# Folding-handle lock for outdoor cabinet doors

### Who needs it and why
Makers of outdoor telecom, switchgear and battery cabinets need a swing handle lock that latches and locks the door. Technicians use it in gloves, in any weather. We plan 50,000 a year.

### In use
- The handle lies flat when shut and rises by itself when unlocked, leaving 60 mm behind its free end for a gloved hand.
- A quarter turn opens the door. The handle stays where it is left.
- Pushed home, it locks without a key.
- The keyhole is shielded from rain and cannot be uncovered without the tool supplied.
- Two keys per lock, at least 10,000 codes, key torque 0.5 N m at most.
- A padlock with a 6 mm shackle can be added.

### Loads
- 150 N near the handle's free end, on the locked handle and against every end of travel.
- The door seal pushes back with 90 N at the latch. Closing takes 50 N at most at the handle's end and draws the door in by at least 2 mm.

### Must fit
- Round-ended door cut-out, 155.5 x 30.5 mm, in sheet 1.5 to 3 mm thick. No other holes.
- Door frame: edge 60 mm to the side of the cut-out's centre line, latching face 22.5 mm behind the door's outside face.
- Customers' locking rods, which hook into two 4.5 mm holes, 48 mm apart across the turning axis.

### Limits
- With everything shut: 185 x 45 mm on either side of the door (latch arm and rods excepted), 30 mm in front of its outside face and 40 mm behind.
- 700 g with keys.
- Outdoors in sun, rain and frost; IP65 at the cut-out.
- Removable from inside with a cross screwdriver.

### Making it
We are a hardware maker with machining, presswork, casting, moulding, forging, welding, heat treatment and finishing in house or nearby, and the usual catalogue suppliers.

The designer's answer:

### What the hand and the door ask

I take the hand's 150 N at 120 mm from the handle's hinge, 17 mm short of its end. Against the lift stop that is 18 N m. Turning the raised handle, the lever shrinks with the lift. The handle can first turn at 47 degrees, so the worst torque is 150 x 0.12 x cos 47 = 12.3 N m. These two cases size the metal parts. The seal's 90 N sizes the cam, and the 50 N closing limit sets how long the handle must be.

### Clamping any door through one hole

With only the cut-out to hold to, the lock must grip the sheet from both sides. Spring clips would bite differently on 1.5 and 3 mm sheet. I use a front body and a deep rear cover, drawn together by five M4 screws.

If the foam alone carried the clamp, its squeeze would follow the screwdriver. So the body has a land 1.35 mm high that bears on the door. A 2 mm gasket round it is squeezed by 0.65 mm, or 33%, on every door. The cover must never bottom on the body first: it stands 0.3 mm off its posts on a 1.5 mm door and 1.8 mm off on a 3 mm door, where the screws still engage 7 mm.

### Where the cylinder goes

A cylinder fixed in the body beyond the handle would be simple, but its housing takes about 23 mm of length. Closing needs about 4.7 N m (worked out below). At 55 degrees of lift a handle 137 mm long from its hinge has a lever of 79 mm, so 60 N, already over the limit. Shortened by 23 mm it has 65 mm and needs 72 N. The cylinder therefore rides in the handle's end, and the body gets a closed pocket for it.

### Enough codes in a short barrel

With three cut depths, 10,000 codes need nine pins. In one row at 3.2 mm pitch, nine pins are 19 mm longer than three. The pocket would then end just over 40 mm behind the door's face, past the limit. Four rows of three pins round a cross-shaped key give 3^12 = 531,441 combinations, less a few unusable ones, in a shell 18.6 mm long. The depth step is 0.5 mm against 0.07 mm of plug play. One fin of the key is thinner, so it enters one way only.

### Locking without the key

A bolt thrown by the key would not lock when the handle is pushed home. I use a sprung bolt with a 45 degree ramp that snaps behind a steel catch plate with 2.6 mm of overlap. A stud on the plug, 3.2 mm off centre, turns through 80 degrees and draws the bolt 2 x 3.2 x sin 40 = 4.1 mm. A window in the bolt lets it retreat on closing while the plug stands still.

### Raising the handle and keeping it there

A compression spring under the handle would push for only a few millimetres. A torsion spring round the hinge pin works over the whole lift. Before friction it gives about 360 N mm shut and 170 N mm at the 55 degree stop, where the handle with a key in it asks for about 137 N mm. The stop lies above the 47 degrees at which the handle clears the body's rim.

Once up, the handle must not fall round. A wave washer under the spindle's head presses with 90 N. That force rubs twice, at the washer (9.1 mm mean radius) and where the stop plate bears on the boss (8.6 mm). With friction of 0.15 the drag is 0.15 x 90 x (9.1 + 8.6) = 239 N mm, against about 96 N mm of weight.

### The quarter turn and the pull on the door

The spindle carries a stop plate, which ends the turn at 90 degrees as asked, and the cam on a 9 mm square. The cam's star-shaped hole allows steps of 45 degrees, so it suits doors hung on either side. Its tip has 15 degree flanks that rise 2.5 mm to draw the door in, and its ears hold the rod holes.

With friction of 0.2 on the door frame, the flank resists with 90 x tan(15 + 11.3) = 44.5 N. At 71 mm that is 3.2 N m, and the washer's drag makes it 3.4 N m. The 90 N also tips the spindle, with about 640 N on each end of its 10 mm bore. That rubs with 2 x 640 x 0.15 x 7 = 1.3 N m, so 4.7 N m in all. In 3 mm S355, 90 N at the very tip bends the arm where it leaves the hub, 24 mm wide, with 90 x 67 x 6 / (24 x 3²) = 168 MPa, against a yield of 355 MPa.

### Water and idle hands

The gasket seals the cut-out and an O-ring, squeezed by 20%, seals the spindle. The pocket and the screw holes are blind, so water that passes the handle stays outside. A stainless cover swings over the keyhole, clamped by a pin-in-socket security screw on a washer; its wrench hangs with the keys. Tightened to 3 N m, the screw clamps with about 3 kN. With friction of 0.15 on both faces of the cover, at 3.8 mm mean radius, that holds 3.4 N m, and a push of only 76 N at the cover's end would swing it. So a 4 mm peg on the handle's face stands 1.2 mm deep in a hole in the cover. Two turns of the screw give 1.6 mm, enough to raise the cover off the peg and swing it aside. A second hole lets it be clamped 40 degrees open, clear of the key. The padlock lug stands through a window in the handle, so a shackle blocks the lift after about 5 degrees.

### Materials and processes at 50,000 a year

Body, handle, bolt, shell, plug and keys are zinc die castings, which need draft and even walls. Bores, threads and the key's code are cut afterwards. A glass-filled nylon body would be lighter, but the turn stop sees about 330 MPa, which would crush it. Nylon does suit the rear cover, moulded with its ribs and countersinks.

The spindle's ears carry about 160 MPa in tension at the lift stop, too near zinc's limit for a part that must not creep. It is metal injection moulded in 42CrMo4, which forms head, ears and square in one shot; the journal and grooves are turned.

Cam, stop plate, star washer, catch plate, retainer and keyhole cover are stampings. Pins and drivers are headed brass. Screws, the other washers, hinge pin, plug clip, snap ring, O-ring and key ring are standard parts.

### Order of assembly

Clip the plug into the shell, load pins, drivers and springs, and press on the sleeve that closes their chambers. Put the bolt and its spring in the handle, then the cylinder; one screw through the retainer holds both. Fit the keyhole cover over its peg, then its washer and the security screw.

Put the wave washer, O-ring and pop-out spring on the spindle and pin the handle to it. Screw the catch plate into the body, push the spindle through, and add snap ring, stop plate, star washer and cam screw. Gasket and rear cover come last. The cam is packed loose and replaces the star washer at the door.

### Check against the brief

**Size and fit.** Met. The flange is 165 x 40 mm and the cover 160 x 35 mm. The padlock lug stands 25 mm in front of the door's face and the cam screw 33 mm behind it. The body passes the cut-out with 0.25 mm a side. The cam's ridge lies 22.65 mm behind the door's face and reaches 72 mm sideways, 12 mm past the frame's edge. The rod holes are as asked.

**Mass.** Met by estimate: 620 g with cam and keys.

**Handle room.** Met: about 78 mm between the body's rim and the outer end of the cylinder housing, and more beyond it.

**Rising and staying put.** To be tested. The pop-out spring has only about a quarter in hand at the stop, before friction, so dirt in the hinge could hold the handle short.

**Closing.** Missed by calculation. The hand force is 60 N, or 68 N if the frame meets the cam's very tip. Of the flanks' 2.5 mm, the arm's bending takes about 0.3 mm at the frame's edge and the spindle's 0.1 mm play up to 0.6 mm, which may leave 1.6 mm. The spindle needs a longer, closer bearing with less friction, then both are to be tested.

**Codes and key torque.** Codes and the two keys are met. The bolt asks about 10 N x 3.2 mm = 0.03 N m; pin friction is to be tested. The right key passes with under 0.1 mm to spare, so pins must be sorted by length.

**150 N on the locked handle.** The bolt sees 152 N; the catch plate should yield near 580 N. To be tested.

**150 N at the lift stop.** The heel starts 5.6 mm from the hinge, so it carries at most 3.2 kN. The 6 mm pin, in double shear, sees 57 MPa, but bending over the 2.9 mm from ear to cheek adds about 220 MPa. Soft 303 yields near 240 MPa, which leaves no margin, so the order must ask for a harder pin. The ears hold: 160 MPa against about 400 MPa for unhardened 42CrMo4. The handle's zinc heel is to be tested, as is 150 N on the shut handle, whose housing lands on the pocket's floor.

**150 N at the turn stop.** This is the weakest spot. The tab sees 92 MPa in shear, but it presses the zinc stop with about 330 MPa, above the alloy's tensile yield. It relies on zinc's higher strength in compression. To be tested.

**Self-locking.** To be tested. As the handle swings shut, the catch plate meets the bolt's ramp only 0.8 mm inside its end.

**Keyhole shield.** To be tested. The peg holds the cover until the screw is backed off. A push of 150 N at the cover's end, 45 mm from the screw, puts 150 x 45 / 9 = 750 N on the peg. That is 60 MPa in shear and 750 / (4 x 1.2) = 156 MPa where the cover bears on it, against a tensile yield of about 230 MPa. The hard push must be tested, and so must a blade prying under the cover's edge.

**Padlock and service.** Met: the lug's 8 mm hole takes the 6 mm shackle, and every screw undone from inside has a cross recess.

**IP65 and weather.** To be tested on both door thicknesses.

design.py (build123d, millimetres) builds the pieces and their assembly, and ends with product, the parts list, where each made piece names the folder of its shop programs. Its other words: bodies: what moves as one, the first standing still; joins: how the copies of a body hold; joints: a tree, each at 0 in the pose drawn; after: joints that move first; holds_by: the pair that keeps a setting, or hand, or load; lifted: off the floor for this move; flexible: thin and springy; stops: copies that meet at the end of a range; followers: pushed along until they touch; springs: their two ends; order: each copy with the way it comes from, and how far; show: about six seconds of the product at work; stands: false if it is held, hung or bolted down; mounted: what a wall, door or bench holds; comes_out: pulls right out; beside: lies by the product; part_of: the larger machine; in_place: wound, tied or threaded where it sits; yearly: how many are made in a year; spec: the ratings, loads, sizes and flows of such a product; turn: leaves its place by turning; aside: pushed off its place meanwhile; tools: tool points with their payload. Part 1 of 2:

FILE: design.py
"""Lock coordinates: the origin is on the spindle's axis in the flange's back face, +z runs into the cabinet, the handle lies along -y."""
from math import atan2, cos, degrees, hypot, radians, sin, tan

from build123d import *


DRAFT, CORE_DRAFT, TUB_DRAFT = 1, 0.5, 2
FOOT_Y = -125  # centre of the far round end
UP = (Align.CENTER, Align.CENTER, Align.MIN)
CUT = Mode.SUBTRACT
POINT = tan(radians(31))  # height of a 118 degree point per mm of radius
M3_HEAD, M3_CLEAR, M4_HEAD, M4_CLEAR, M5_CLEAR = 5.6, 3.4, 7.5, 4.5, 5.3

# Body
FLANGE_W, RIM_Z, FLANGE_R = 40, -6.5, 5
TROUGH_W, TROUGH_Z, FLOOR = 27, 3.5, 2.5
TUB_W = 30  # passes a door cut-out of 155.5 x 30.5
LAND_W, LAND_Z = 32.8, 1.35  # bears on the door, so that any door squeezes the gasket by a third
POCKET_Y, POCKET_W, POCKET_Z = (-96, -116), 25.8, 20
WELL_D, WELL_Z, WELL_WALL = 24, 8.5, 2
BOSS_D, BOSS_Z, BORE_D = 24.5, 21, 14
RING_BORE, RING_FLOOR = 16.4, 18.8  # room for the spindle's snap ring
STOP_D, STOP_H, STOP_PLAY = 18.4, 2.7, 0.1  # the play takes the powder coat
LUG_Y, LUG_Z, LUG_R, LUG_T, LUG_LEAN, SHACKLE_D = -47, -16, 8, 6, 7, 8  # takes a padlock with a 6 mm shackle
POST_D, POST_Z, END_POST_Z = 8, 17, 16
SCREWS = [(x, y) for y in (-20, -70) for x in (-9, 9)]
END_SCREW = (0, -136)
LEDGE_Z, CATCH_Y, CATCH_T = 12, -117.2, 2
CATCH_SCREWS = [(x, -123.5) for x in (-7.5, 7.5)]

# Rear cover and gasket
COVER_W, COVER_Z, COVER_WALL, COVER_FLOOR = 34, 21, 1.8, 2
GASKET_T, DOOR_T = 2, 1.5  # foam gasket and the thinnest door; the thickest is 3
MOUTH_Z = LAND_Z + DOOR_T - 0.3  # every door lifts the cover off its posts, so the screws clamp the door on the land
RIB_T, RIB_Z, RIB_PITCH = 1.2, 7, 10.2  # a rib on each side of a pair of screws carries their pull to the walls
SINK, END_SINK = 1.1, 2  # screw heads under the cover's face

# Handle
HANDLE_W, FACE_Z, BACK_Z, HANDLE_CHAMFER, SKIN = 24, -10, 2, 1.8, 2.3
WINDOW_W, WINDOW_L, WINDOW_Z = 8, 24, 0
HINGE_Y, HINGE_Z, PIN_D, PIN_L, LIFT = 0, -3.5, 6, 22, 55
FORK_W, FORK_Y, FORK_Z, HOLLOW_Y = 16.5, -14, -8.9, -20
HEEL_Y, CHEEK_Y = 5.6, 5  # the raised heel's distance from the hinge; where the cheeks fall away to it
RELIEF_Y, RELIEF_L, RELIEF_Z, RELIEF_ANGLE = -6, 4, -1.8, 42  # lets the handle turn inside the rim from 47 degrees of lift
LOCK_Y, HOUSING_D, HOUSING_Z = -103, 22.6, 19.5
NOSE_W, NOSE_Y, TAIL_Y = 18.5, -114, -91
WAY_END_Y, WAY_PLAY = -93.5, 0.15  # the bolt's way
SHUTTER_W, SHUTTER_L, SHUTTER_T, SHUTTER_SWUNG = 20, 35, 1.5, 40
PEG_D, PEG_H, PEG_E = 4, 1.2, 9  # keeps the keyhole cover from turning until it is raised
SHUTTER_WASHER_T, SHUTTER_UNDONE, SHUTTER_RISE = 1, 720, 1.4  # two turns of the screw let the cover rise off the peg
RETAINER_W, RETAINER_T, RETAINER_Z, RETAINER_SCREW_Z = 14, 2, 2.8, 6.5

# Spindle and what it carries
HEAD_D, HEAD_Z, EAR_R, EAR_W, EAR_GAP = 23, 5.2, 5.2, 15.9, 10.9
WAVE_D, WAVE_BORE, WAVE_T, WAVE_H = 22, 14.3, 0.4, 0.8  # the wave washer's drag holds the handle at any turn
JOURNAL_D, JOURNAL_CHAMFER, THRUST_Z = BORE_D - 0.1, 0.3, WELL_Z - WAVE_H
SEAL_Z, SEAL_BORE, SEAL_CORD, GROOVE_D, GROOVE_W = 13.5, 11.2, 1.5, 11.6, 2.15
RING_Z, RING_WIRE, RING_GROOVE_D, RING_GROOVE_R = 19.5, 1, 13, 0.6  # DIN 7993 A14, keeps the spindle while the cam is fitted
SQUARE, PLATE_D, PLATE_T, TAB_W, TAB_R = 9, 18, 3, 4.5, 11  # cam seat: 9 mm square, M6
STAR = 10  # the star washer only stands in for the cam, and is a size larger
STACK_Z = BOSS_Z + 2 * PLATE_T
SQUARE_Z = STACK_Z - 0.2
WASHER_T, TURN = 1.6, 90
CAM_T, CAM_HUB, CAM_ARM, CAM_TIP, CAM_EARS, CAM_EAR, ROD_D = PLATE_T, 12.5, 71, 10, 24, 6, 4.5
RIDGE_X, RIDGE_FADE, RIDGE_W, RAMP = 30, 25, 1.5, 15  # the cam's lead-in draws the door in by 2.5
WIRE, COIL_R, COIL_PITCH, COIL_WRAP, LEG, WIND_UP = 1.4, 4.4, 1.43, 6 * 360 + 157, 12, 106  # pop-out spring
FOOT_ANGLE = COIL_WRAP % 360 - 90
FOOT_LEG = (HEAD_Z - HINGE_Z - (COIL_R + WIRE / 2) * sin(radians(FOOT_ANGLE))) / cos(radians(FOOT_ANGLE))

# Cylinder
SHELL_Z, COLLAR_Z, SHELL_BORE = (-9.8, 8.8), -6.3, 11
SLEEVE_D, SLEEVE_WALL, SLEEVE_Z = 19, 0.4, (-6, 4.2)
CHAMBER_R = SLEEVE_D / 2 - SLEEVE_WALL
SEAT_D, BARREL_D, PLUG_D = SLEEVE_D + 0.1, 2 * CHAMBER_R + 0.05, SHELL_BORE - 0.07  # the sleeve is pressed on the barrel
PLUG_FLANGE_D, PLUG_LIP_Z, PLUG_FLANGE_Z, PLUG_END_Z = 14.4, -8.6, -6.8, 10.8  # the flange takes the key's push
NECK_D, NECK_Z = 9.4, 4.8  # clears the retainer screw's tip
CLIP_D, CLIP_BORE, CLIP_T, END_PLAY = 14, 7, 0.9, 0.05  # DIN 6799 7, takes the key's pull
CLIP_GROOVE_W, CLIP_GROOVE_Z = 1.1, SHELL_Z[1] + END_PLAY + CLIP_T
LIMIT_R, LIMIT_ANGLE = 5.8, 30  # a lug of the shell stands in a notch of the plug's flange
STUD_D, STUD_E, STUD_Z, PLUG_REST, KEY_TURN = 3.5, 3.2, 15.5, -40, 80
KEYWAY_Z, CUTS = 7.5, (5.3, 8.5, 11.7)  # the key's tip stops on the keyway's floor; cuts are measured from the tip
DEPTHS = {"A": 1.5, "B": 2, "C": 2.5}  # radius of the key at a cut
CODE = ("ABB", "CAC", "ABC", "BCA")  # one word a fin; each lot is pinned and cut to a code of its own
TUMBLER_D, TUMBLER_TIP_R, TUMBLER_REST, SHEAR = 2.2, 1, 1, 5.4  # the right key brings each pin's top to SHEAR, 0.1 inside the bore
DRIVER_L, DRIVER_BORE, DRIVER_FLOOR = 2.4, 1.7, 0.4
PIN_SPRING_D, PIN_SPRING_WIRE, PIN_SPRING_FREE = 1.6, 0.15, 5.5
STACKS = [(90 * row, KEYWAY_Z - cut, size) for row, word in enumerate(CODE) for cut, size in zip(CUTS, word)]

# Bolt
BOLT_W, BOLT_Z, BOLT_TIP_Y, BOLT_TAIL_Y, BOLT_LAND = 13, (11.2, 17.2), -119.8, -98, 0.6
LATCH_Z = LEDGE_Z + 0.1
BOLT_SEAT_Y, BOLT_SPRING_Z, BOLT_SPRING_D, BOLT_SPRING_WIRE, BOLT_SPRING_FREE = -102.2, 13.3, 4, 0.4, 12.5
PILOT_W, PILOT_H, PILOT_Y = 2.4, 1.8, -98.6  # the tongue that carries the spring
BOLT_TRAVEL = WAY_END_Y - BOLT_TAIL_Y

# Keys and wrench
BOW_D, BOW_T, BOW_Y, BOW_HOLE = 24, 1.8, -5.3, 5
LABEL_Y, LABEL_W, LABEL_H = -8.6, 11.5, 5.5
GRIP_PITCH = 1.5  # the bow's fine knurl as a grid of pits on one side
SHANK_D, SHANK_Y, KEY_TIP_Y = 5.6, -33.5, -67
BLEND_L = 3.5  # the shank fades into the bow, so that the neck is no notch
FIN_R, FIN_T, CODED_R, KEY_TIP_R, CUT_FLAT = 3, 1.6, 2.7, 0.8, 1
FINS = (FIN_T, FIN_T, FIN_T, 1.2)  # one thin fin lets the key in one way only
FLANK = 1 / tan(radians(30))  # run of the nose and of the cuts' flanks per mm of rise
ROD, LONG_ARM, SHORT_ARM, ELBOW_R, EYE_L, EYE_D = 4.4, 40, 19, 5, 6, 3
FLUTE_D, FLUTE_CIRCLE, FLUTE_L, PILOT_D, PILOT_L = 2.5, 5.65, 5, 2, 2.5  # six-lobe T25 for a socket with a pin


def polar(r, angle):
    return r * cos(radians(angle)), r * sin(radians(angle))


def oval(y0, y1, width, z0, z1, draft=DRAFT, mode=Mode.ADD):
    """A round-ended prism between the centres y0 and y1 that narrows from z0 to z1."""
    with BuildSketch(Plane.XY.offset(z0)) as outline, Locations((0, (y0 + y1) / 2)):
        SlotCenterToCenter(y0 - y1, width, rotation=90)
    extrude(outline.sketch, z1 - z0, taper=draft, mode=mode)


def peg(spots, d, z0, z1, draft=DRAFT, mode=Mode.ADD):
    with BuildSketch(Plane.XY.offset(z0)) as outline, Locations(*spots):
        Circle(d / 2)
    extrude(outline.sketch, z1 - z0, taper=draft, mode=mode)


def block(y0, y1, width, r, z0, z1, draft=DRAFT, mode=Mode.ADD):
    with BuildSketch(Plane.XY.offset(z0)) as outline, Locations((0, (y0 + y1) / 2)):
        RectangleRounded(width, y0 - y1, r)
    extrude(outline.sketch, z1 - z0, taper=draft, mode=mode)


def turned(points, mode=Mode.ADD):
    """A profile of (radius, z) revolved about z."""
    with BuildSketch(Plane.XZ) as profile:
        Polygon(*points, align=None)
    revolve(profile.sketch, Axis.Z, mode=mode)


def sector(angle, r0, r1, z0, z1, mode=Mode.ADD):
    """A piece of a ring, centred on +x."""
    with BuildSketch(Plane.XZ.rotated((0, 0, -angle / 2))) as profile:
        Polygon((r0, z0), (r1, z0), (r1, z1), (r0, z1), align=None)
    revolve(profile.sketch, Axis.Z, angle, mode=mode)


def level(builder, z):
    return builder.faces().filter_by(Plane.XY).filter_by_position(Axis.Z, z - 0.01, z + 0.01)[0]


def countersink(spots, z, d, hole):
    with Locations(*[(x, y, z) for x, y in spots]):
        CounterSinkHole(hole / 2, d / 2, 6, 90)


def drill(holes):
    for hole in holes:
        r, depth = hole["d"] / 2, hole["depth"]
        with Locations(Plane(hole["at"], z_dir=hole["along"])):
            Cylinder(hole.get("ream", 2 * r) / 2, depth, align=UP, mode=CUT)
            with Locations((0, 0, depth)):
                Cone(r, 0, r * POINT, align=UP, mode=CUT)
            if "tap" in hole:
                Cylinder(hole["tap"] / 2, hole["tap_depth"], align=UP, mode=CUT)
            if mouth := hole.get("countersink"):
                Cone(mouth / 2, 0, mouth / 2, align=UP, mode=CUT)


BODY_HOLES = [
    dict(at=(0, 0, WELL_Z), along=(0, 0, 1), d=13.5, depth=BOSS_Z - WELL_Z + 4, ream=BORE_D, countersink=BORE_D + 1),
    dict(at=(LUG_T / 2, LUG_Y, LUG_Z), along=(-1, 0, 0), d=SHACKLE_D, depth=LUG_T + 1, countersink=SHACKLE_D + 2),
    dict(at=(-LUG_T / 2, LUG_Y, LUG_Z), along=(1, 0, 0), d=SHACKLE_D, depth=LUG_T / 2, countersink=SHACKLE_D + 2),
    *[dict(at=(x, y, POST_Z), along=(0, 0, -1), d=3.3, depth=11.3, tap=4, tap_depth=10.2) for x, y in SCREWS],
    dict(at=(*END_SCREW, END_POST_Z), along=(0, 0, -1), d=3.3, depth=11.2, tap=4, tap_depth=10.1),
    *[dict(at=(x, y, LEDGE_Z), along=(0, 0, 1), d=2.5, depth=7.7, tap=3, tap_depth=6.9) for x, y in CATCH_SCREWS],
]


def body_casting():
    with BuildPart() as lug:
        with BuildSketch(Plane.YZ):
            with BuildLine():
                top = CenterArc((LUG_Y, LUG_Z), LUG_R, 180 + LUG_LEAN, 180 - 2 * LUG_LEAN)
                run = (TROUGH_Z + 1 - (top @ 0).Y) / cos(radians(LUG_LEAN))
                Polyline(top @ 1, top @ 1 + (top % 1) * run, top @ 0 - (top % 0) * run, top @ 0)
            make_face()
        extrude(amount=LUG_T, both=True)
        block(0, 2 * LUG_Y, LUG_T, 1, TROUGH_Z + 1, LUG_Z - LUG_R - 1, mode=Mode.INTERSECT)
        fillet([e for e in lug.edges() if abs(e.center().X) > 1 and e.center().Z < 0], 1)
    with BuildPart() as body:
        oval(0, FOOT_Y, FLANGE_W, 0, RIM_Z, TUB_DRAFT)
        fillet(body.edges().group_by(Axis.Z)[0], FLANGE_R)
        oval(*POCKET_Y, TUB_W, 0, POCKET_Z + FLOOR, TUB_DRAFT)
        fillet(body.edges().group_by(Axis.Z)[-1], 1.5)
        oval(0, FOOT_Y, TUB_W, 0, TROUGH_Z + FLOOR, TUB_DRAFT)
        oval(POCKET_Y[1], FOOT_Y, TUB_W, 0, END_POST_Z, TUB_DRAFT)
        oval(0, FOOT_Y, LAND_W, 0, LAND_Z, TUB_DRAFT)
        fillet(level(body, LAND_Z).inner_wires()[0].edges(), 0.3)
        peg([(0, 0)], WELL_D + 2 * WELL_WALL, TROUGH_Z, WELL_Z + WELL_WALL)
        peg([(0, 0)], BOSS_D, BOSS_Z, WELL_Z, -DRAFT)
        fillet(level(body, BOSS_Z).edges(), 0.6)
        peg(SCREWS, POST_D, TROUGH_Z, POST_Z)
        with BuildSketch(Plane.XY.offset(BOSS_Z - 1)):  # two stops, a quarter turn and a tab apart
            Circle(BOSS_D / 2 - 0.1)
            Circle(STOP_D / 2, mode=CUT)
            for angle in (0, TURN):
                Rectangle(BOSS_D, TAB_W + 2 * STOP_PLAY, rotation=angle, mode=CUT)
            with PolarLocations(BOSS_D / 2, 2, -TURN / 2):
                Rectangle(BOSS_D / 2 + 2, BOSS_D / 2 + 2, rotation=45, mode=CUT)
        extrude(amount=STOP_H + 1, taper=CORE_DRAFT)
        fillet(body.edges().group_by(Axis.Z)[-1].sort_by(SortBy.LENGTH)[-2:], 0.6)
        oval(0, FOOT_Y, TROUGH_W, RIM_Z, TROUGH_Z, mode=CUT)
        fillet(level(body, RIM_Z).inner_wires()[0].edges(), 0.6)
        fillet(level(body, TROUGH_Z).edges(), 0.3)
        oval(*POCKET_Y, POCKET_W, TROUGH_Z, POCKET_Z, TUB_DRAFT, CUT)
        fillet(level(body, POCKET_Z).edges(), 1)
        oval(POCKET_Y[1], FOOT_Y, POCKET_W, TROUGH_Z, LEDGE_Z, TUB_DRAFT, CUT)
        peg([(0, 0)], WELL_D, TROUGH_Z, WELL_Z, mode=CUT)
        peg([(0, 0)], BORE_D - 0.6, WELL_Z, BOSS_Z, mode=CUT)
        peg([(0, 0)], RING_BORE, RING_FLOOR, BOSS_Z, -DRAFT, CUT)
        peg(CATCH_SCREWS, 6, LEDGE_Z, POCKET_Z + 0.5, -DRAFT)
        peg([END_SCREW], 7.6, LEDGE_Z, BACK_Z + 0.6)  # keeps the end screw's hole blind
        add(lug.part)
    return body.part


def make_body():
    with BuildPart() as body:
        add(body_casting())
        drill(BODY_HOLES)
    return body.part


def cover_openings(mode=CUT):
    peg([(0, 0)], BOSS_D + 2, COVER_Z, END_POST_Z, -DRAFT, mode)
    oval(POCKET_Y[0] + 1.5, POCKET_Y[1], TUB_W - 0.4, COVER_Z, END_POST_Z, -DRAFT, mode)


def make_rear_cover():
    inside = COVER_W - 2 * COVER_WALL
    with BuildPart() as cover:
        oval(0, FOOT_Y, COVER_W, COVER_Z, MOUTH_Z, -DRAFT)
        fillet(cover.edges().group_by(Axis.Z)[-1], 0.7)
        oval(0, FOOT_Y, inside, COVER_Z - COVER_FLOOR, MOUTH_Z, -DRAFT, CUT)
        fillet(level(cover, COVER_Z - COVER_FLOOR).edges(), 0.45)
        with BuildSketch(Plane.XY.offset(COVER_Z - 1)), Locations(*[(0, y) for x, y in SCREWS if x > 0]), GridLocations(0, RIB_PITCH, 1, 2):
            Rectangle(COVER_W - COVER_WALL, RIB_T)
        extrude(amount=RIB_Z - COVER_Z + 1, taper=CORE_DRAFT)
        peg(SCREWS, 10, COVER_Z - COVER_FLOOR, POST_Z)
        peg([END_SCREW], 10.4, COVER_Z - COVER_FLOOR, END_POST_Z)
        cover_openings()
        countersink(SCREWS, COVER_Z, M4_HEAD + 2 * SINK, M4_CLEAR)
        peg([END_SCREW], M4_HEAD + 0.6, COVER_Z - END_SINK + 0.3, COVER_Z, -DRAFT, CUT)
        countersink([END_SCREW], COVER_Z - END_SINK + 0.3, M4_HEAD + 0.6, M4_CLEAR)
    return cover.part


def make_gasket():
    with BuildPart() as gasket:
        oval(0, FOOT_Y, FLANGE_W - 0.6, 0, GASKET_T, 0)
        oval(0, FOOT_Y, LAND_W + 0.4, 0, GASKET_T, 0, CUT)
    return gasket.part


def make_catch_plate():
    with BuildPart() as catch:
        with BuildSketch() as outline:
            with Locations((0, FOOT_Y)):
                SlotCenterPoint((0, 10), (0, 0), POCKET_W - 1.1)
            split(bisect_by=Plane.XZ.offset(-CATCH_Y))
            with Locations(END_SCREW):
                SlotOverall(18, 10, rotation=90, mode=CUT)
            fillet(outline.vertices().group_by(Axis.Y)[0] + outline.vertices().group_by(Axis.Y)[-1], 1)
        extrude(amount=CATCH_T)
        countersink(CATCH_SCREWS, CATCH_T, M3_HEAD, M3_CLEAR)
    return catch.part


HINGE_HOLE = dict(at=(HANDLE_W / 2, HINGE_Y, HINGE_Z), along=(-1, 0, 0), d=PIN_D - 0.2, depth=HANDLE_W + 1, ream=PIN_D - 0.02)
HANDLE_HOLES = [HINGE_HOLE, dict(at=(0, NOSE_Y, RETAINER_SCREW_Z), along=(0, 1, 0), d=M3_CLEAR, depth=5)]
SHUTTER_HOLE = dict(at=(0, FOOT_Y, FACE_Z), along=(0, 0, 1), d=4.2, depth=14, tap=5, tap_depth=13)


def bolt_way(length):
    """The bolt's way and, from the housing's nose on for length, the retainer's seat."""
    with BuildPart() as way:
        with BuildSketch(Plane.XZ.offset(-WAY_END_Y)), Locations((0, sum(BOLT_Z) / 2 - 0.05)):
            RectangleRounded(BOLT_W + 2 * WAY_PLAY, BOLT_Z[1] - BOLT_Z[0] + 2 * WAY_PLAY + 0.1, 0.3)
        extrude(amount=WAY_END_Y - NOSE_Y, taper=-CORE_DRAFT)
        with BuildSketch(Plane.XZ.offset(-NOSE_Y)), Locations((0, RETAINER_Z - 0.2)):
            RectangleRounded(RETAINER_W + 0.4, BOLT_Z[1] - RETAINER_Z + 1, 0.5, align=(Align.CENTER, Align.MIN))
        extrude(amount=length)
    return way.part


def lowered(y, z):
    """Where a point of the raised handle lies when it is shut."""
    return Vector(HINGE_Y, HINGE_Z) + Vector(y, z - HINGE_Z).rotate(Axis.Z, -LIFT)


def fork():
    """Room for the spindle's ears and the relief of the cheeks; the wedge that is left at the end is the heel, which lands on the spindle's head."""
    deep, half = BACK_Z - RELIEF_Z, RELIEF_L / 2
    toe = HINGE_Y + (HEEL_Y + (FORK_Z - HINGE_Z) * sin(radians(LIFT))) / cos(radians(LIFT)), FORK_Z
    root, edge, end = lowered(HEEL_Y, HEAD_Z - 1), lowered(HEEL_Y, HEAD_Z), lowered(HEAD_D / 2, HEAD_Z)
    with BuildPart() as relief:
        with BuildSketch(Plane.YZ), Locations((RELIEF_Y, RELIEF_Z)):
            Polygon((-deep - half, deep), (-half, 0), (half, 0), (deep + half, deep), align=None)
        extrude(amount=HANDLE_W, both=True)
        oval(0, FOOT_Y, HANDLE_W + 0.2, RELIEF_Z, BACK_Z, RELIEF_ANGLE, CUT)
        with BuildSketch(Plane.YZ):
            Polygon((CHEEK_Y, BACK_Z), root, edge, end, (end.X + 1, BACK_Z), align=None)
        extrude(amount=HANDLE_W, both=True)
        block(HANDLE_W, FORK_Y, HANDLE_W + 6, 1, BACK_Z, FORK_Z, 3, Mode.INTERSECT)
    with BuildPart() as room:
        with BuildSketch(Plane.YZ):
            Polygon((FORK_Y - 1, BACK_Z), (FORK_Y - 1, FORK_Z), toe, edge, (edge.X, BACK_Z), align=None)
        extrude(amount=FORK_W, both=True)
        block(HANDLE_W, FORK_Y, FORK_W, 0.4, BACK_Z, FORK_Z - 1, mode=Mode.INTERSECT)
        add(relief.part)
    return room.part

def handle_casting():
    skin_z, way, room = FACE_Z + SKIN, bolt_way(2), fork()
    window = LUG_Y + WINDOW_L / 2, LUG_Y - WINDOW_L / 2
    with BuildPart() as handle:
        oval(0, FOOT_Y, HANDLE_W, BACK_Z, FACE_Z)
        chamfer(handle.edges().group_by(Axis.Z)[0], HANDLE_CHAMFER)
        oval(HOLLOW_Y, FOOT_Y, HANDLE_W - 2 * SKIN, BACK_Z, skin_z, mode=CUT)
        fillet(level(handle, skin_z).edges(), 0.5)
        add(room, mode=CUT)
        block(HINGE_Y - LEG + 3, FORK_Y - 1, EAR_GAP + 2, 1, FORK_Z, HINGE_Z - COIL_R - WIRE / 2)  # the spring's seat
        block(window[0] + 2, window[1] - 2, WINDOW_W + 4, 2, skin_z, WINDOW_Z)
        block(*window, WINDOW_W, 0.5, FACE_Z, BACK_Z, mode=CUT)
        peg([(0, FOOT_Y)], 10, skin_z, BACK_Z - 1)
        peg([(0, FOOT_Y)], 3.8, BACK_Z - 1, skin_z, 2, CUT)
        peg([(0, FOOT_Y + PEG_E)], PEG_D, FACE_Z + 1, FACE_Z - PEG_H)
        block(TAIL_Y, NOSE_Y - 1, HANDLE_W - SKIN, 0.2, skin_z, BACK_Z)
        peg([(0, LOCK_Y)], HOUSING_D, skin_z, HOUSING_Z)
        block(TAIL_Y, NOSE_Y - 1, NOSE_W, 1.5, skin_z, HOUSING_Z)
        peg([(0, LOCK_Y)], SEAT_D - 0.5, FACE_Z, SHELL_Z[1] - 0.3, mode=CUT)
        peg([(0, LOCK_Y)], CLIP_D + 0.8, SHELL_Z[1] - 1, BOLT_Z[0], mode=CUT)
        add(way, mode=CUT)
    return handle.part


def make_handle():
    with BuildPart() as handle:
        add(handle_casting())
        peg([(0, LOCK_Y)], SEAT_D, FACE_Z, SHELL_Z[1], 0, CUT)
        drill([*HANDLE_HOLES, SHUTTER_HOLE])
    return handle.part


def make_keyhole_cover():
    with BuildPart() as shutter:
        oval(SHUTTER_L, 0, SHUTTER_W, 0, SHUTTER_T, 0)
        Hole(M5_CLEAR / 2)
        with Locations(*[polar(PEG_E, 90 - swung) for swung in (0, SHUTTER_SWUNG)]):  # for the peg, shut and open
            Hole(PEG_D / 2 + 0.2)
    return shutter.part


SPINDLE_HOLES = [dict(at=(EAR_W / 2, HINGE_Y, HINGE_Z), along=(-1, 0, 0), d=PIN_D + 0.1, depth=EAR_W + 2)]
CAM_SCREW_HOLE = dict(at=(0, 0, SQUARE_Z), along=(0, 0, -1), d=5, depth=12.2, tap=6, tap_depth=10.5)


def spindle_blank(stock=0.0):
    """Head, square, and two ears with the pop-out spring between them."""
    tip_z = HINGE_Z - EAR_R - 1
    with BuildPart() as spindle:
        with BuildSketch(Plane.YZ):
            with BuildLine():
                Polyline((HINGE_Y + EAR_R, HINGE_Z), (HINGE_Y + EAR_R + 0.1, HEAD_Z), (HINGE_Y - EAR_R - 1.5, HEAD_Z), (HINGE_Y - EAR_R, HINGE_Z))
                CenterArc((HINGE_Y, HINGE_Z), EAR_R, 180, 180)
            make_face()
        extrude(amount=EAR_W, both=True)
        block(HEAD_D, -HEAD_D, EAR_W, 1, HEAD_Z, tip_z, CORE_DRAFT, Mode.INTERSECT)
        block(HEAD_D, -HEAD_D, EAR_GAP, 1, HEAD_Z, tip_z, -CORE_DRAFT, CUT)
        peg([(0, 0)], HEAD_D, THRUST_Z + stock, HEAD_Z)
        peg([(0, 0)], JOURNAL_D + 2 * stock, THRUST_Z, BOSS_Z, CORE_DRAFT if stock else 0)
        block(SQUARE / 2 - 0.02, 0.02 - SQUARE / 2, SQUARE - 0.04, 0.5, BOSS_Z, SQUARE_Z, CORE_DRAFT)
        peg([(0, 0)], 4.6, SQUARE_Z, SQUARE_Z - CAM_SCREW_HOLE["depth"], mode=CUT)
        peg([(0, 0)], 4.6, HEAD_Z, SEAL_Z - 2, mode=CUT)
    return spindle.part


def make_spindle():
    with BuildPart() as spindle:
        add(spindle_blank())
        chamfer(level(spindle, BOSS_Z).outer_wire().edges(), JOURNAL_CHAMFER)
        r, z = JOURNAL_D / 2, SEAL_Z - GROOVE_W / 2
        turned([(GROOVE_D / 2, z), (r, z), (r, z + GROOVE_W), (GROOVE_D / 2, z + GROOVE_W)], CUT)
        with Locations((0, 0, RING_Z)):
            Torus(RING_GROOVE_D / 2 + RING_GROOVE_R, RING_GROOVE_R, mode=CUT)
        drill([*SPINDLE_HOLES, CAM_SCREW_HOLE])
    return spindle.part


def square_hole(size, *angles):
    for angle in angles:
        RectangleRounded(size + 0.1, size + 0.1, 0.4, rotation=angle, mode=CUT)


def make_stop_plate():
    with BuildPart() as plate:
        with BuildSketch():
            Circle(PLATE_D / 2)
            RectangleRounded(TAB_R, TAB_W, 0.4, align=(Align.MIN, Align.CENTER))
            square_hole(SQUARE, 0)
        extrude(amount=PLATE_T)
    return plate.part


def make_star_washer():
    with BuildPart() as washer:
        with BuildSketch():
            Circle(PLATE_D / 2)
            square_hole(STAR, 0, 45)
        extrude(amount=PLATE_T)
    return washer.part


def cam_blank(thickness=CAM_T):
    rise = CAM_HUB - CAM_EAR
    centre = (CAM_EARS**2 - rise**2) / (2 * rise)  # of the back's arc, which touches both ears
    lean = degrees(atan2(CAM_EARS, centre))
    with BuildPart() as cam:
        with BuildSketch():
            with BuildLine():
                tip = CenterArc((CAM_ARM, 0), CAM_TIP, 0, 88)
                ear = CenterArc((0, CAM_EARS), CAM_EAR, 0, 180 - lean)
                CenterArc((centre, 0), centre + CAM_HUB, 180 - lean, lean)
                FilletPolyline(tip @ 1, (CAM_EAR, CAM_HUB - 0.2), ear @ 0, radius=8)
                mirror(about=Plane.XZ)
            make_face()
            with GridLocations(0, 2 * CAM_EARS, 1, 2):
                Circle(ROD_D / 2, mode=CUT)
            square_hole(SQUARE, 0, 45)
        extrude(amount=thickness)
    return cam.part


def cam_die(z):
    """All that lies under a face of the cam: flat at z, but with the tip's edges swept back from a ridge."""
    run = CAM_HUB
    top, near, far = z + run * tan(radians(RAMP)), -2 * CAM_HUB, CAM_ARM + 2 * CAM_HUB
    with BuildPart() as die:
        with BuildSketch(Plane.XZ):
            Polygon((near, -CAM_HUB), (far, -CAM_HUB), (far, top), (RIDGE_X + RIDGE_FADE, top), (RIDGE_X, z), (near, z), align=None)
        extrude(amount=CAM_EARS + 2 * CAM_HUB, both=True)
        with BuildSketch(Plane((CAM_ARM / 2, 0, top), x_dir=(1, 0, 0), z_dir=(0, 0, -1))):
            SlotCenterToCenter(CAM_ARM, RIDGE_W + 2 * run)
        extrude(amount=top - z, taper=90 - RAMP, mode=CUT)
    return die.part


def make_cam():
    """Goes on the square in place of the star washer, ridge toward the door; the flanks lead it onto the frame."""
    with BuildPart() as cam:
        add(cam_blank(3 * CAM_T))
        add(cam_die(CAM_T), mode=Mode.INTERSECT)
        add(cam_die(0), mode=CUT)
    return cam.part


def make_pop_spring():
    """Wound about z, from the leg under the handle to the leg on the spindle's head."""
    height = COIL_PITCH * COIL_WRAP / 360
    with BuildPart() as spring:
        with BuildLine() as path:
            coil = Helix(COIL_PITCH, height, COIL_R, (0, 0, -height / 2))
            for end, way, length in ((0, -1, LEG), (1, 1, FOOT_LEG)):
                heading = Vector(polar(way, end * COIL_WRAP + 90))
                Spline(coil @ end, coil @ end + heading * length, tangents=((coil % end) * way, heading))
        with BuildSketch(Plane(path.wire() @ 0, z_dir=path.wire() % 0)):
            Circle(WIRE / 2)
        sweep(path=path.wire())
    return spring.part


def pin_holes(mouth, bottom, turn=0):
    return [dict(at=(*polar(mouth, a + turn), z), along=(*polar(-1, a + turn), 0), d=TUMBLER_D + 0.05, depth=mouth - bottom) for a, z, _ in STACKS]


SHELL_HOLES = [
    *pin_holes(BARREL_D / 2, SHELL_BORE / 2 - 1),
    dict(at=(0, -CHAMBER_R, RETAINER_SCREW_Z), along=(0, 1, 0), d=2.5, depth=6.5, tap=3, tap_depth=5.5),
    dict(at=(0, 0, PLUG_FLANGE_Z), along=(0, 0, 1), d=SHELL_BORE - 0.2, depth=SHELL_Z[1] - PLUG_FLANGE_Z + 2, ream=SHELL_BORE),
]
PLUG_HOLES = pin_holes(PLUG_D / 2, TUMBLER_REST + 0.48, -PLUG_REST)  # a pin's tip rests on what the keyway leaves of the drill's cone
BARREL = [(BARREL_D / 2 - 0.1, SHELL_Z[1]), (BARREL_D / 2 - 0.1, SLEEVE_Z[1] + 0.6), (BARREL_D / 2, SLEEVE_Z[1]), (BARREL_D / 2, COLLAR_Z)]


def shell_casting(stock=0.0):
    front, rear = SHELL_Z[0], SHELL_Z[1] + stock
    with BuildPart() as shell:
        peg([(0, 0)], SLEEVE_D, COLLAR_Z, front)
        peg([(0, 0)], SLEEVE_D + stock, COLLAR_Z, rear, CORE_DRAFT)
        peg([(0, 0)], SHELL_BORE - 0.6, rear, COLLAR_Z, CORE_DRAFT, CUT)
        peg([(0, 0)], SHELL_BORE + 0.6, PLUG_FLANGE_Z, COLLAR_Z, 45, CUT)
        peg([(0, 0)], PLUG_FLANGE_D + 0.4, PLUG_FLANGE_Z, front, -DRAFT, CUT)
        sector(LIMIT_ANGLE, LIMIT_R + 0.2, PLUG_FLANGE_D / 2 + 0.5, PLUG_LIP_Z + 0.2, PLUG_FLANGE_Z)
        peg([((SLEEVE_D + PLUG_FLANGE_D) / 4, 0)], 1, front, front + 0.4, 10, CUT)  # the mark for the key's notch
    return shell.part


def make_shell():
    with BuildPart() as shell:
        add(shell_casting())
        turned([*BARREL, (SLEEVE_D, COLLAR_Z), (SLEEVE_D, SHELL_Z[1])], CUT)
        drill(SHELL_HOLES)
    return shell.part


def make_sleeve():
    """Pressed on while the loading fixture's four fingers hold the springs down."""
    with BuildPart() as sleeve:
        peg([(0, 0)], SLEEVE_D, *SLEEVE_Z, 0)
        Hole(CHAMBER_R)
    return sleeve.part


def plug_casting(stock=0.0):
    with BuildPart() as plug:
        for z in (SHELL_Z[0], PLUG_FLANGE_Z + stock):
            peg([(0, 0)], PLUG_FLANGE_D, PLUG_LIP_Z, z)
        sector(KEY_TURN + LIMIT_ANGLE, LIMIT_R, PLUG_FLANGE_D, PLUG_LIP_Z, 0, CUT)
        peg([(0, 0)], PLUG_D + 3 * stock, PLUG_FLANGE_Z, PLUG_END_Z, CORE_DRAFT if stock else 0)
        peg([(STUD_E, 0)], STUD_D, PLUG_END_Z, STUD_Z, CORE_DRAFT)
        for row, fin in enumerate(FINS):
            with BuildSketch(Plane.XY.offset(KEYWAY_Z).rotated((0, 0, 90 * row - PLUG_REST))), Locations((FIN_R / 2, 0)):
                Rectangle(FIN_R + 0.1, fin + 0.05)
            extrude(amount=SHELL_Z[0] - KEYWAY_Z, taper=-CORE_DRAFT, mode=CUT)
    return plug.part


def make_plug():
    with BuildPart() as plug:
        add(plug_casting())
        for d, z0, z1 in ((NECK_D, NECK_Z, SHELL_Z[1]), (CLIP_BORE, CLIP_GROOVE_Z - CLIP_GROOVE_W, CLIP_GROOVE_Z)):
            turned([(d / 2, z0), (PLUG_D, z0), (PLUG_D, z1), (d / 2, z1)], CUT)
        drill(PLUG_HOLES)
    return plug.part


def make_plug_clip():
    with BuildPart() as clip:
        Cylinder(CLIP_D / 2, CLIP_T, align=UP)
        Hole(CLIP_BORE / 2)
        Box(CLIP_D, 0.85 * CLIP_BORE, CLIP_T, align=(Align.MIN, Align.CENTER, Align.MIN), mode=CUT)
    return clip.part


def key_pin_top(size):
    """A crown that passes under the bore, and a chamfer that finds the shell's hole."""
    r, length = TUMBLER_D / 2, SHEAR - DEPTHS[size]
    return [(r, length - 0.27), (r - 0.17, length - 0.08), (0.3, length), (0, length)]


DRIVER_PROFILE = [(0, 0), (TUMBLER_D / 2 - 0.1, 0), (TUMBLER_D / 2, 0.1), (TUMBLER_D / 2, DRIVER_L), (DRIVER_BORE / 2, DRIVER_L), (DRIVER_BORE / 2, DRIVER_FLOOR), (0, DRIVER_FLOOR)]


def make_key_pin(size):
    with BuildPart() as pin:
        turned([(0, 0), (TUMBLER_D / 2, 0), *key_pin_top(size)])
        fillet(level(pin, 0).edges(), TUMBLER_TIP_R)
    return pin.part


def make_driver():
    with BuildPart() as driver:
        turned(DRIVER_PROFILE)
    return driver.part


def driver_r(size):
    """Where a driver stands without the key: across the joint of plug and shell."""
    return TUMBLER_REST + SHEAR - DEPTHS[size]


def pin_spring_l(size):
    return CHAMBER_R - 0.03 - driver_r(size) - DRIVER_FLOOR


def make_coil(d, wire, length):
    with BuildPart() as coil:
        turned([(d / 2 - wire, 0), (d / 2, 0), (d / 2, length), (d / 2 - wire, length)])
    return coil.part


def make_bolt():
    """The stud draws it back by the window's inner edge; the window is long enough for the handle to be slammed."""
    ramp_z = LATCH_Z + BOLT_LAND
    edge_y = LOCK_Y + polar(STUD_E, PLUG_REST)[1] + STUD_D / 2 + 0.05
    with BuildPart() as bolt:
        with BuildSketch(Plane.XY.offset(ramp_z), mode=Mode.PRIVATE) as outline:
            with Locations((0, BOLT_TAIL_Y)):
                RectangleRounded(BOLT_W, BOLT_TAIL_Y - BOLT_TIP_Y, 0.5, align=(Align.CENTER, Align.MAX))
                RectangleRounded(BOLT_SPRING_D + 0.4, 2 * (BOLT_TAIL_Y - BOLT_SEAT_Y), 0.3, mode=CUT)
            with Locations((STUD_E + STUD_D / 2 + 0.2, edge_y)):
                RectangleRounded(STUD_D + 1.5, STUD_D + BOLT_TRAVEL + 0.2, 0.5, align=Align.MAX, mode=CUT)
        for z, way in zip(BOLT_Z, (-1, 1)):
            extrude(outline.sketch, z - ramp_z, taper=DRAFT)
            block(PILOT_Y, BOLT_SEAT_Y - 1, PILOT_W, 0.8, ramp_z, BOLT_SPRING_Z + way * PILOT_H / 2)
        with BuildSketch(Plane.YZ):
            Polygon((BOLT_TIP_Y, ramp_z), (BOLT_TIP_Y + 6, ramp_z + 6), (BOLT_TIP_Y, ramp_z + 6), align=None)
            with Locations((NOSE_Y, LATCH_Z)):
                Rectangle(10, 2, align=Align.MAX)
        extrude(amount=BOLT_W, both=True, mode=CUT)
    return bolt.part


def make_retainer():
    """Its edge stops the bolt's shoulder."""
    with BuildPart() as retainer:
        block(LATCH_Z - 0.15 - RETAINER_SCREW_Z, RETAINER_Z - RETAINER_SCREW_Z, RETAINER_W, 1, 0, RETAINER_T, 0)
        Hole(M3_CLEAR / 2)
    return retainer.part


def key_blank():
    """The ring's hole is the origin; the blade points along -y and the bow's notch marks the first fin."""
    with BuildPart() as key:
        with BuildSketch():
            bit = [(0, 0), (KEY_TIP_R, 0), (CODED_R, (CODED_R - KEY_TIP_R) * FLANK), (CODED_R, CUTS[-1] + 1), (FIN_R, CUTS[-1] + 5)]
            Polygon(*[(r, KEY_TIP_Y + y) for r, y in bit], (FIN_R, SHANK_Y - 1), (SHANK_D / 2 - 0.1, SHANK_Y + 1), (0, SHANK_Y + 1), align=None)
        revolve(axis=Axis.Y)
        with BuildSketch(Plane.XZ):
            for row, fin in enumerate(FINS):
                Rectangle(2 * FIN_R, fin, rotation=90 * row, align=(Align.MIN, Align.CENTER))
        extrude(amount=-KEY_TIP_Y, mode=Mode.INTERSECT)
        with BuildSketch():
            neck_y = BOW_Y - BOW_D / 2 + 1
            Polygon((0, SHANK_Y - 2), (SHANK_D / 2, SHANK_Y), (SHANK_D / 2, neck_y), (BOW_T / 2 - 0.1, neck_y + BLEND_L), (0, neck_y + BLEND_L), align=None)
        revolve(axis=Axis.Y)
        with BuildSketch():
            with Locations((0, BOW_Y)):
                Circle(BOW_D / 2)
            with Locations((BOW_D / 2 + 1.5, BOW_Y)):
                Circle(2.5, mode=CUT)
            Circle(BOW_HOLE / 2, mode=CUT)
        extrude(amount=BOW_T / 2, both=True)
        block(LABEL_Y + LABEL_H / 2, LABEL_Y - LABEL_H / 2, LABEL_W, 0.3, BOW_T / 2, BOW_T / 2 - 0.1, 0, CUT)
        pits = [Vector(i, j).rotate(Axis.Z, 45) * GRIP_PITCH + (0, BOW_Y, BOW_T / 2) for i in range(-7, 8) for j in range(-7, 8) if hypot(i, j) * GRIP_PITCH < BOW_D / 2 - 1.3]
        pits = [p for p in pits if hypot(p.X, p.Y) > BOW_HOLE / 2 + 0.7 and hypot(p.X, p.Y - neck_y) > BLEND_L + 0.5]
        with Locations(*[p for p in pits if abs(p.X) > LABEL_W / 2 + 0.5 or abs(p.Y - LABEL_Y) > LABEL_H / 2 + 0.5]):
            Cone(0.45, 0, 0.2, rotation=(180, 0, 0), align=UP, mode=CUT)
    return key.part


def make_key():
    with BuildPart() as key:
        add(key_blank())
        for row, word in enumerate(CODE):
            with BuildSketch(Plane.XY.rotated((0, -90 * row, 0))):
                for cut, size in zip(CUTS, word):
                    with Locations((DEPTHS[size], KEY_TIP_Y + cut)):
                        Polygon((0, -CUT_FLAT / 2), (2, -CUT_FLAT / 2 - 2 * FLANK), (2, CUT_FLAT / 2 + 2 * FLANK), (0, CUT_FLAT / 2), align=None)
            extrude(amount=FIN_T, both=True, mode=CUT)
    return key.part


def make_wrench():
    """The eye's end is the origin; the long arm runs along -x, the short arm along +y."""
    tip = Plane((-LONG_ARM, SHORT_ARM, 0), x_dir=(1, 0, 0), z_dir=(0, -1, 0))
    with BuildPart() as wrench:
        with BuildSketch(Plane.YZ.offset(-EYE_L)) as flat:
            Rectangle(1.96 * ROD, 0.4 * ROD)
        with BuildSketch(Plane.YZ.offset(-EYE_L - 1.2 * ROD)) as rod:
            Circle(ROD / 2)
        loft()
        extrude(Plane.YZ * flat.sketch_local, -EYE_L)
        with BuildLine() as path:
            FilletPolyline((-EYE_L - 1.2 * ROD, 0), (-LONG_ARM, 0), tip.origin, radius=ELBOW_R)
        sweep(rod.sketch, path.wire())
        with Locations((-EYE_L / 2, 0)):
            Hole(EYE_D / 2)
        with BuildSketch(tip), PolarLocations(FLUTE_CIRCLE / 2, 6):
            Circle(FLUTE_D / 2)
        extrude(amount=FLUTE_L, mode=CUT)
        drill([dict(at=tip.origin, along=tip.z_dir, d=PILOT_D, depth=PILOT_L)])
    return wrench.part


def cross_recess(z, span):
    for plane in (Plane.XZ, Plane.YZ):
        with BuildSketch(plane) as wing:
            Polygon((-span / 2, z), (-span / 6, z - span / 2), (span / 6, z - span / 2), (span / 2, z), align=None)
        extrude(wing.sketch, span / 8, both=True, mode=CUT)
    with BuildSketch(Plane.XY.offset(z)) as centre:
        Rectangle(span / 2, span / 2, rotation=45)
    extrude(centre.sketch, -0.4 * span, taper=12, mode=CUT)


def shank(d, length):
    turned([(0, 0), (0, -length), (0.4 * d, -length), (d / 2, 0.1 * d - length), (d / 2, 0)])


def make_retainer_screw():
    with BuildPart() as screw:
        Cylinder(M3_HEAD / 2, 2.4, align=UP)
        fillet(screw.edges().sort_by(Axis.Z)[-1], 1.2)
        shank(3, 8)
        cross_recess(2.4, 3.2)
    return screw.part


def make_flat_screw(d, head, length):
    with BuildPart() as screw:
        turned([(0, 0), (0, -head / 2), (head / 2, 0)])
        shank(d, length)
        cross_recess(0, 0.6 * head)
    return screw.part


def make_cam_screw():
    with BuildPart() as screw:
        with BuildSketch():
            RegularPolygon(5, 6, major_radius=False, rotation=45)
        extrude(amount=4)
        turned([(0, 0), (6, 0), (6, 2.8), (4.8, 4), (4.3, 4), (3.8, 3.5), (0, 3.5)], Mode.INTERSECT)
        shank(6, 12)
        cross_recess(3.5, 6.4)
    return screw.part


def make_security_screw():
    with BuildPart() as screw:
        Cylinder(9.5 / 2, 2.75, align=UP)
        fillet(screw.edges().sort_by(Axis.Z)[-1], 2.2)
        shank(5, 10)
        with BuildSketch(Plane.XY.offset(2.75)):
            Circle(ROD / 2 + 0.05)
            with PolarLocations(FLUTE_CIRCLE / 2, 6):
                Circle(FLUTE_D / 2 - 0.05, mode=CUT)
            Circle(PILOT_D / 2 - 0.1, mode=CUT)
        extrude(amount=-2, mode=CUT)
    return screw.part

def make_washer(d, bore, t=WASHER_T, slit=False):
    with BuildPart() as washer:
        Cylinder(d / 2, t, align=UP)
        Hole(bore / 2)
        if slit:
            with Locations(Location((d / 2, 0, t / 2), (30, 0, 0))):
                Box(d / 2, 0.4, 4 * t, mode=CUT)
    return washer.part


def make_hinge_pin():
    with BuildPart() as pin:
        Cylinder(PIN_D / 2, PIN_L, align=UP)
        chamfer(pin.edges().filter_by(GeomType.CIRCLE), 0.6)
    return pin.part

def make_wave_washer():
    wave = (WAVE_H - WAVE_T) / 2
    rims = [Edge.make_spline([(*polar(d / 2, a), wave + wave * cos(radians(3 * a))) for a in range(0, 360, 10)], periodic=True) for d in (WAVE_BORE, WAVE_D)]
    with BuildPart() as washer:
        extrude(Face.make_surface_from_curves(*rims), WAVE_T, (0, 0, 1))
    return washer.part


def make_snap_ring():
    with BuildPart() as ring:
        Torus((RING_GROOVE_D + RING_WIRE) / 2, RING_WIRE / 2, major_angle=335)
    return ring.part


def make_o_ring():
    with BuildPart() as ring:
        Torus((SEAL_BORE + SEAL_CORD) / 2, SEAL_CORD / 2)
    return ring.part


def make_key_ring():
    with BuildPart() as ring:
        with BuildLine():
            coil = Helix(0.75, 1.4, 7.5, (0, 0, -0.7))
        with BuildSketch(Plane(coil @ 0, z_dir=coil % 0)):
            Circle(0.35)
        sweep(is_frenet=True)
    return ring.part


DOOR_Z = LUG_R - LUG_Z
LOCK = Pos(0, 0, DOOR_Z)
CYLINDER = LOCK * Pos(0, LOCK_Y)


def radial(angle, z, r):
    return CYLINDER * Rot(0, 0, angle) * Pos(r, 0, z) * Rot(0, 90, 0)


def at(x, y, z):
    return [x, y, z + DOOR_Z]


if __name__ == "__main__":
    cover_screw, catch_screw, driver, key = make_flat_screw(4, M4_HEAD, 12), make_flat_screw(3, M3_HEAD, 8), make_driver(), make_key()
    pins = {size: make_key_pin(size) for size in DEPTHS}
    springs = {size: make_coil(PIN_SPRING_D, PIN_SPRING_WIRE, pin_spring_l(size)) for size in DEPTHS}
    assembly = Compound(children=[
        LOCK * make_body(),  # Body-1
        LOCK * make_gasket(),  # Gasket-1
        LOCK * make_rear_cover(),  # Rear cover-1
        *[LOCK * Pos(x, y, COVER_Z - SINK) * Rot(0, 0, 35) * cover_screw for x, y in SCREWS],  # Cover screw
        LOCK * Pos(*END_SCREW, COVER_Z - END_SINK) * Rot(0, 0, 20) * cover_screw,  # Cover screw-5
        LOCK * Pos(0, 0, LEDGE_Z) * Rot(0, 180, 0) * make_catch_plate(),  # Catch plate-1
        *[LOCK * Pos(x, y, LEDGE_Z - CATCH_T) * Rot(180, 0, 0) * catch_screw for x, y in CATCH_SCREWS],  # Catch screw
        LOCK * make_spindle(),  # Spindle-1
        LOCK * Pos(0, 0, SEAL_Z) * make_o_ring(),  # O-ring-1
        LOCK * Pos(0, 0, THRUST_Z) * make_wave_washer(),  # Wave washer-1
        LOCK * Pos(0, 0, RING_Z) * make_snap_ring(),  # Snap ring-1
        LOCK * Pos(0, 0, BOSS_Z) * make_stop_plate(),  # Stop plate-1
        LOCK * Pos(0, 0, BOSS_Z + PLATE_T) * make_star_washer(),  # Star washer-1
        LOCK * Pos(0, 0, STACK_Z) * make_washer(12, 6.4),  # Flat washer-1
        LOCK * Pos(0, 0, STACK_Z + WASHER_T) * make_washer(11.8, 6.1, slit=True),  # Spring washer-1
        LOCK * Pos(0, 0, STACK_Z + 2 * WASHER_T) * Rot(0, 0, -7) * make_cam_screw(),  # Cam screw-1
        LOCK * Pos(-PIN_L / 2, HINGE_Y, HINGE_Z) * Rot(0, 90, 0) * make_hinge_pin(),  # Hinge pin-1
        LOCK * Pos(0, HINGE_Y, HINGE_Z) * Rot(0, 90, 0) * make_pop_spring(),  # Pop-out spring-1
        LOCK * make_handle(),  # Handle-1
        LOCK * Pos(0, FOOT_Y, FACE_Z - SHUTTER_T) * Rot(0, 0, SHUTTER_SWUNG) * make_keyhole_cover(),  # Keyhole cover-1
        LOCK * Pos(0, FOOT_Y, FACE_Z - SHUTTER_T - SHUTTER_WASHER_T) * make_washer(10, 5.3, SHUTTER_WASHER_T),  # Keyhole washer-1
        LOCK * Pos(0, FOOT_Y, FACE_Z - SHUTTER_T - SHUTTER_WASHER_T) * Rot(180, 0, 0) * make_security_screw(),  # Security screw-1
        LOCK * make_bolt(),  # Bolt-1
        LOCK * Pos(0, WAY_END_Y, BOLT_SPRING_Z) * Rot(90, 0, 0) * make_coil(BOLT_SPRING_D, BOLT_SPRING_WIRE, WAY_END_Y - BOLT_SEAT_Y),  # Bolt spring-1
        LOCK * Pos(0, NOSE_Y, RETAINER_SCREW_Z) * Rot(90, 0, 0) * make_retainer(),  # Retainer-1
        LOCK * Pos(0, NOSE_Y - RETAINER_T, RETAINER_SCREW_Z) * Rot(90, 0, 0) * make_retainer_screw(),  # Retainer screw-1
        CYLINDER * make_shell(),  # Shell-1
        CYLINDER * make_sleeve(),  # Sleeve-1
        CYLINDER * Rot(0, 0, PLUG_REST) * make_plug(),  # Plug-1
        CYLINDER * Pos(0, 0, SHELL_Z[1] + END_PLAY) * make_plug_clip(),  # Plug clip-1
        *[radial(a, z, TUMBLER_REST) * pins[size] for a, z, size in STACKS if size == "A"],  # Key pin A
        *[radial(a, z, TUMBLER_REST) * pins[size] for a, z, size in STACKS if size == "B"],  # Key pin B
        *[radial(a, z, TUMBLER_REST) * pins[size] for a, z, size in STACKS if size == "C"],  # Key pin C
        *[radial(a, z, driver_r(size)) * driver for a, z, size in STACKS],  # Driver
        *[radial(a, z, driver_r(size) + DRIVER_FLOOR) * springs[size] for a, z, size in STACKS if size == "A"],  # Pin spring A
        *[radial(a, z, driver_r(size) + DRIVER_FLOOR) * springs[size] for a, z, size in STACKS if size == "B"],  # Pin spring B
        *[radial(a, z, driver_r(size) + DRIVER_FLOOR) * springs[size] for a, z, size in STACKS if size == "C"],  # Pin spring C
        Pos(48.9, -78, 7) * Rot(0, 0, -9.5) * Rot(3.85, 0, 0) * key,  # Key-1
        Pos(58, -67.3, 3.6) * Rot(0, 0, 171.5) * Rot(0.65, 0, 0) * key,  # Key-2
        Pos(50.5, -76.1, 4.8) * Rot(0, 0, -22.5) * Rot(0, -3.7, 0) * make_wrench(),  # Wrench-1
        Pos(54.5, -72.5, 6.6) * Rot(0, 0, 33.5) * Rot(129.5, 0, 230) * make_key_ring(),  # Key ring-1
        Pos(-76, -20, 0) * Rot(0, 0, -90) * make_cam(),  # Cam-1
    ])

ZINC = "zinc"  # alloy 5, ZnAl4Cu1
STEEL, STRONG_STEEL, BRASS = "steel DC01", "structural steel S355", "brass C260"
WIRE_STEEL = "stainless steel 304"  # hard-drawn spring wire
BLACK, YELLOW_ZINC = "#1c1d1f paint", "#c9b98a zinc"


def made(folder, material, finish, **more):
    return {"folder": folder, "material": material, "finish": finish, **more}


def screw(name, d, pitch, top, length, grams):
    thread = {"male": True, "d": d, "pitch": pitch, "from": [0, 0, top], "to": [0, 0, -length]}
    return {"bought": name, "material": "stainless steel 304", "finish": "stainless steel", "grams": grams, "threads": [thread]}


def tapped(holes):
    pitch = {3: 0.5, 4: 0.7, 5: 0.8, 6: 1}
    return [{"male": False, "d": h["tap"], "pitch": pitch[h["tap"]], "from": list(h["at"]), "to": list(Vector(h["at"]) + Vector(h["along"]) * h["tap_depth"])} for h in holes if "tap" in h]


def put(copies, way, travel):
    return {"put": copies, "from": way, "travel": travel}


FRONT, REAR, TIP = [0, 0, -1], [0, 0, 1], [0, -1, 0]
COVER_SCREWS = [f"Cover screw-{n}" for n in range(1, len(SCREWS) + 2)]
KEY_IN = {}  # how far the key lifts each pin
tumblers = {"bodies": {}, "joints": [], "followers": [], "springs": [], "steps": []}
for n, (angle, z, size) in enumerate(STACKS, 1):
    copy = f"{size}-{[s for _, _, s in STACKS[:n]].count(size)}"
    pin, driver, spring = f"Key pin {copy}", f"Driver-{n}", f"Pin spring {copy}"
    out = [round(v) for v in polar(1, angle)] + [0]
    spot = lambda r: at(r * out[0], LOCK_Y + r * out[1], z)
    travel = [0, round(CHAMBER_R - 0.07 - DRIVER_L - driver_r(size), 2)]
    KEY_IN[f"pin {n}"] = round(DEPTHS[size] - TUMBLER_REST, 2)
    tumblers["bodies"] |= {f"pin {n}": [pin], f"driver {n}": [driver, spring]}
    tumblers["joints"] += [
        {"name": f"pin {n}", "type": "slide", "on": "plug", "moves": f"pin {n}", "at": spot(SHEAR), "axis": out, "range": travel},
        {"name": f"driver {n}", "type": "slide", "on": "handle", "moves": f"driver {n}", "at": spot(SHEAR), "axis": out, "range": travel},
    ]
    tumblers["followers"] += [{"joint": f"driver {n}", "between": [driver, pin, "Plug-1"], "toward": -1}]
    tumblers["springs"] += [{"copy": spring, "from": [f"driver {n}", spot(driver_r(size) + DRIVER_FLOOR)], "to": ["handle", spot(CHAMBER_R - 0.03)]}]
    tumblers["steps"] += [put([name], out, 9) for name in (pin, driver, spring)]
foot = Vector(HINGE_Y, HINGE_Z) + polar(COIL_R, FOOT_ANGLE) + polar(FOOT_LEG, FOOT_ANGLE + 90)
coil_x = COIL_PITCH * COIL_WRAP / 720

product = {
    "name": "Swing handle cabinet lock with cross key",
    "yearly": 50000,
    "pieces": {
        "Body": made("body", ZINC, BLACK, threads=tapped(BODY_HOLES)),
        "Rear cover": made("rear_cover", "PA6-GF30", "#232527 plastic"),
        "Gasket": made("gasket", "foam", "black rubber"),  # self-adhesive closed-cell EPDM
        "Catch plate": made("catch_plate", STRONG_STEEL, "zinc steel"),
        "Handle": made("handle", ZINC, BLACK, threads=tapped([SHUTTER_HOLE])),
        "Keyhole cover": made("keyhole_cover", "stainless steel 304", "stainless steel"),
        "Spindle": made("spindle", "alloy steel 42CrMo4", "zinc steel", threads=tapped([CAM_SCREW_HOLE])),
        "Stop plate": made("stop_plate", STRONG_STEEL, YELLOW_ZINC),
        "Star washer": made("star_washer", STEEL, YELLOW_ZINC),
        "Cam": made("cam", STRONG_STEEL, "zinc steel"),
        "Pop-out spring": made("pop_spring", "stainless spring steel 301", "stainless steel"),
        "Bolt": made("bolt", ZINC, "nickel"),
        "Bolt spring": made("bolt_spring", WIRE_STEEL, "stainless steel"),
        "Retainer": made("retainer", STEEL, BLACK),
        "Shell": made("shell", ZINC, "nickel", threads=tapped(SHELL_HOLES)),
        "Sleeve": made("sleeve", BRASS, "brass"),
        "Plug": made("plug", ZINC, "nickel"),
        **{f"Key pin {size}": made(f"key_pin_{size.lower()}", BRASS, "brass") for size in DEPTHS},
        "Driver": made("driver", BRASS, "brass"),
        **{f"Pin spring {size}": made(f"pin_spring_{size.lower()}", WIRE_STEEL, "stainless steel") for size in DEPTHS},
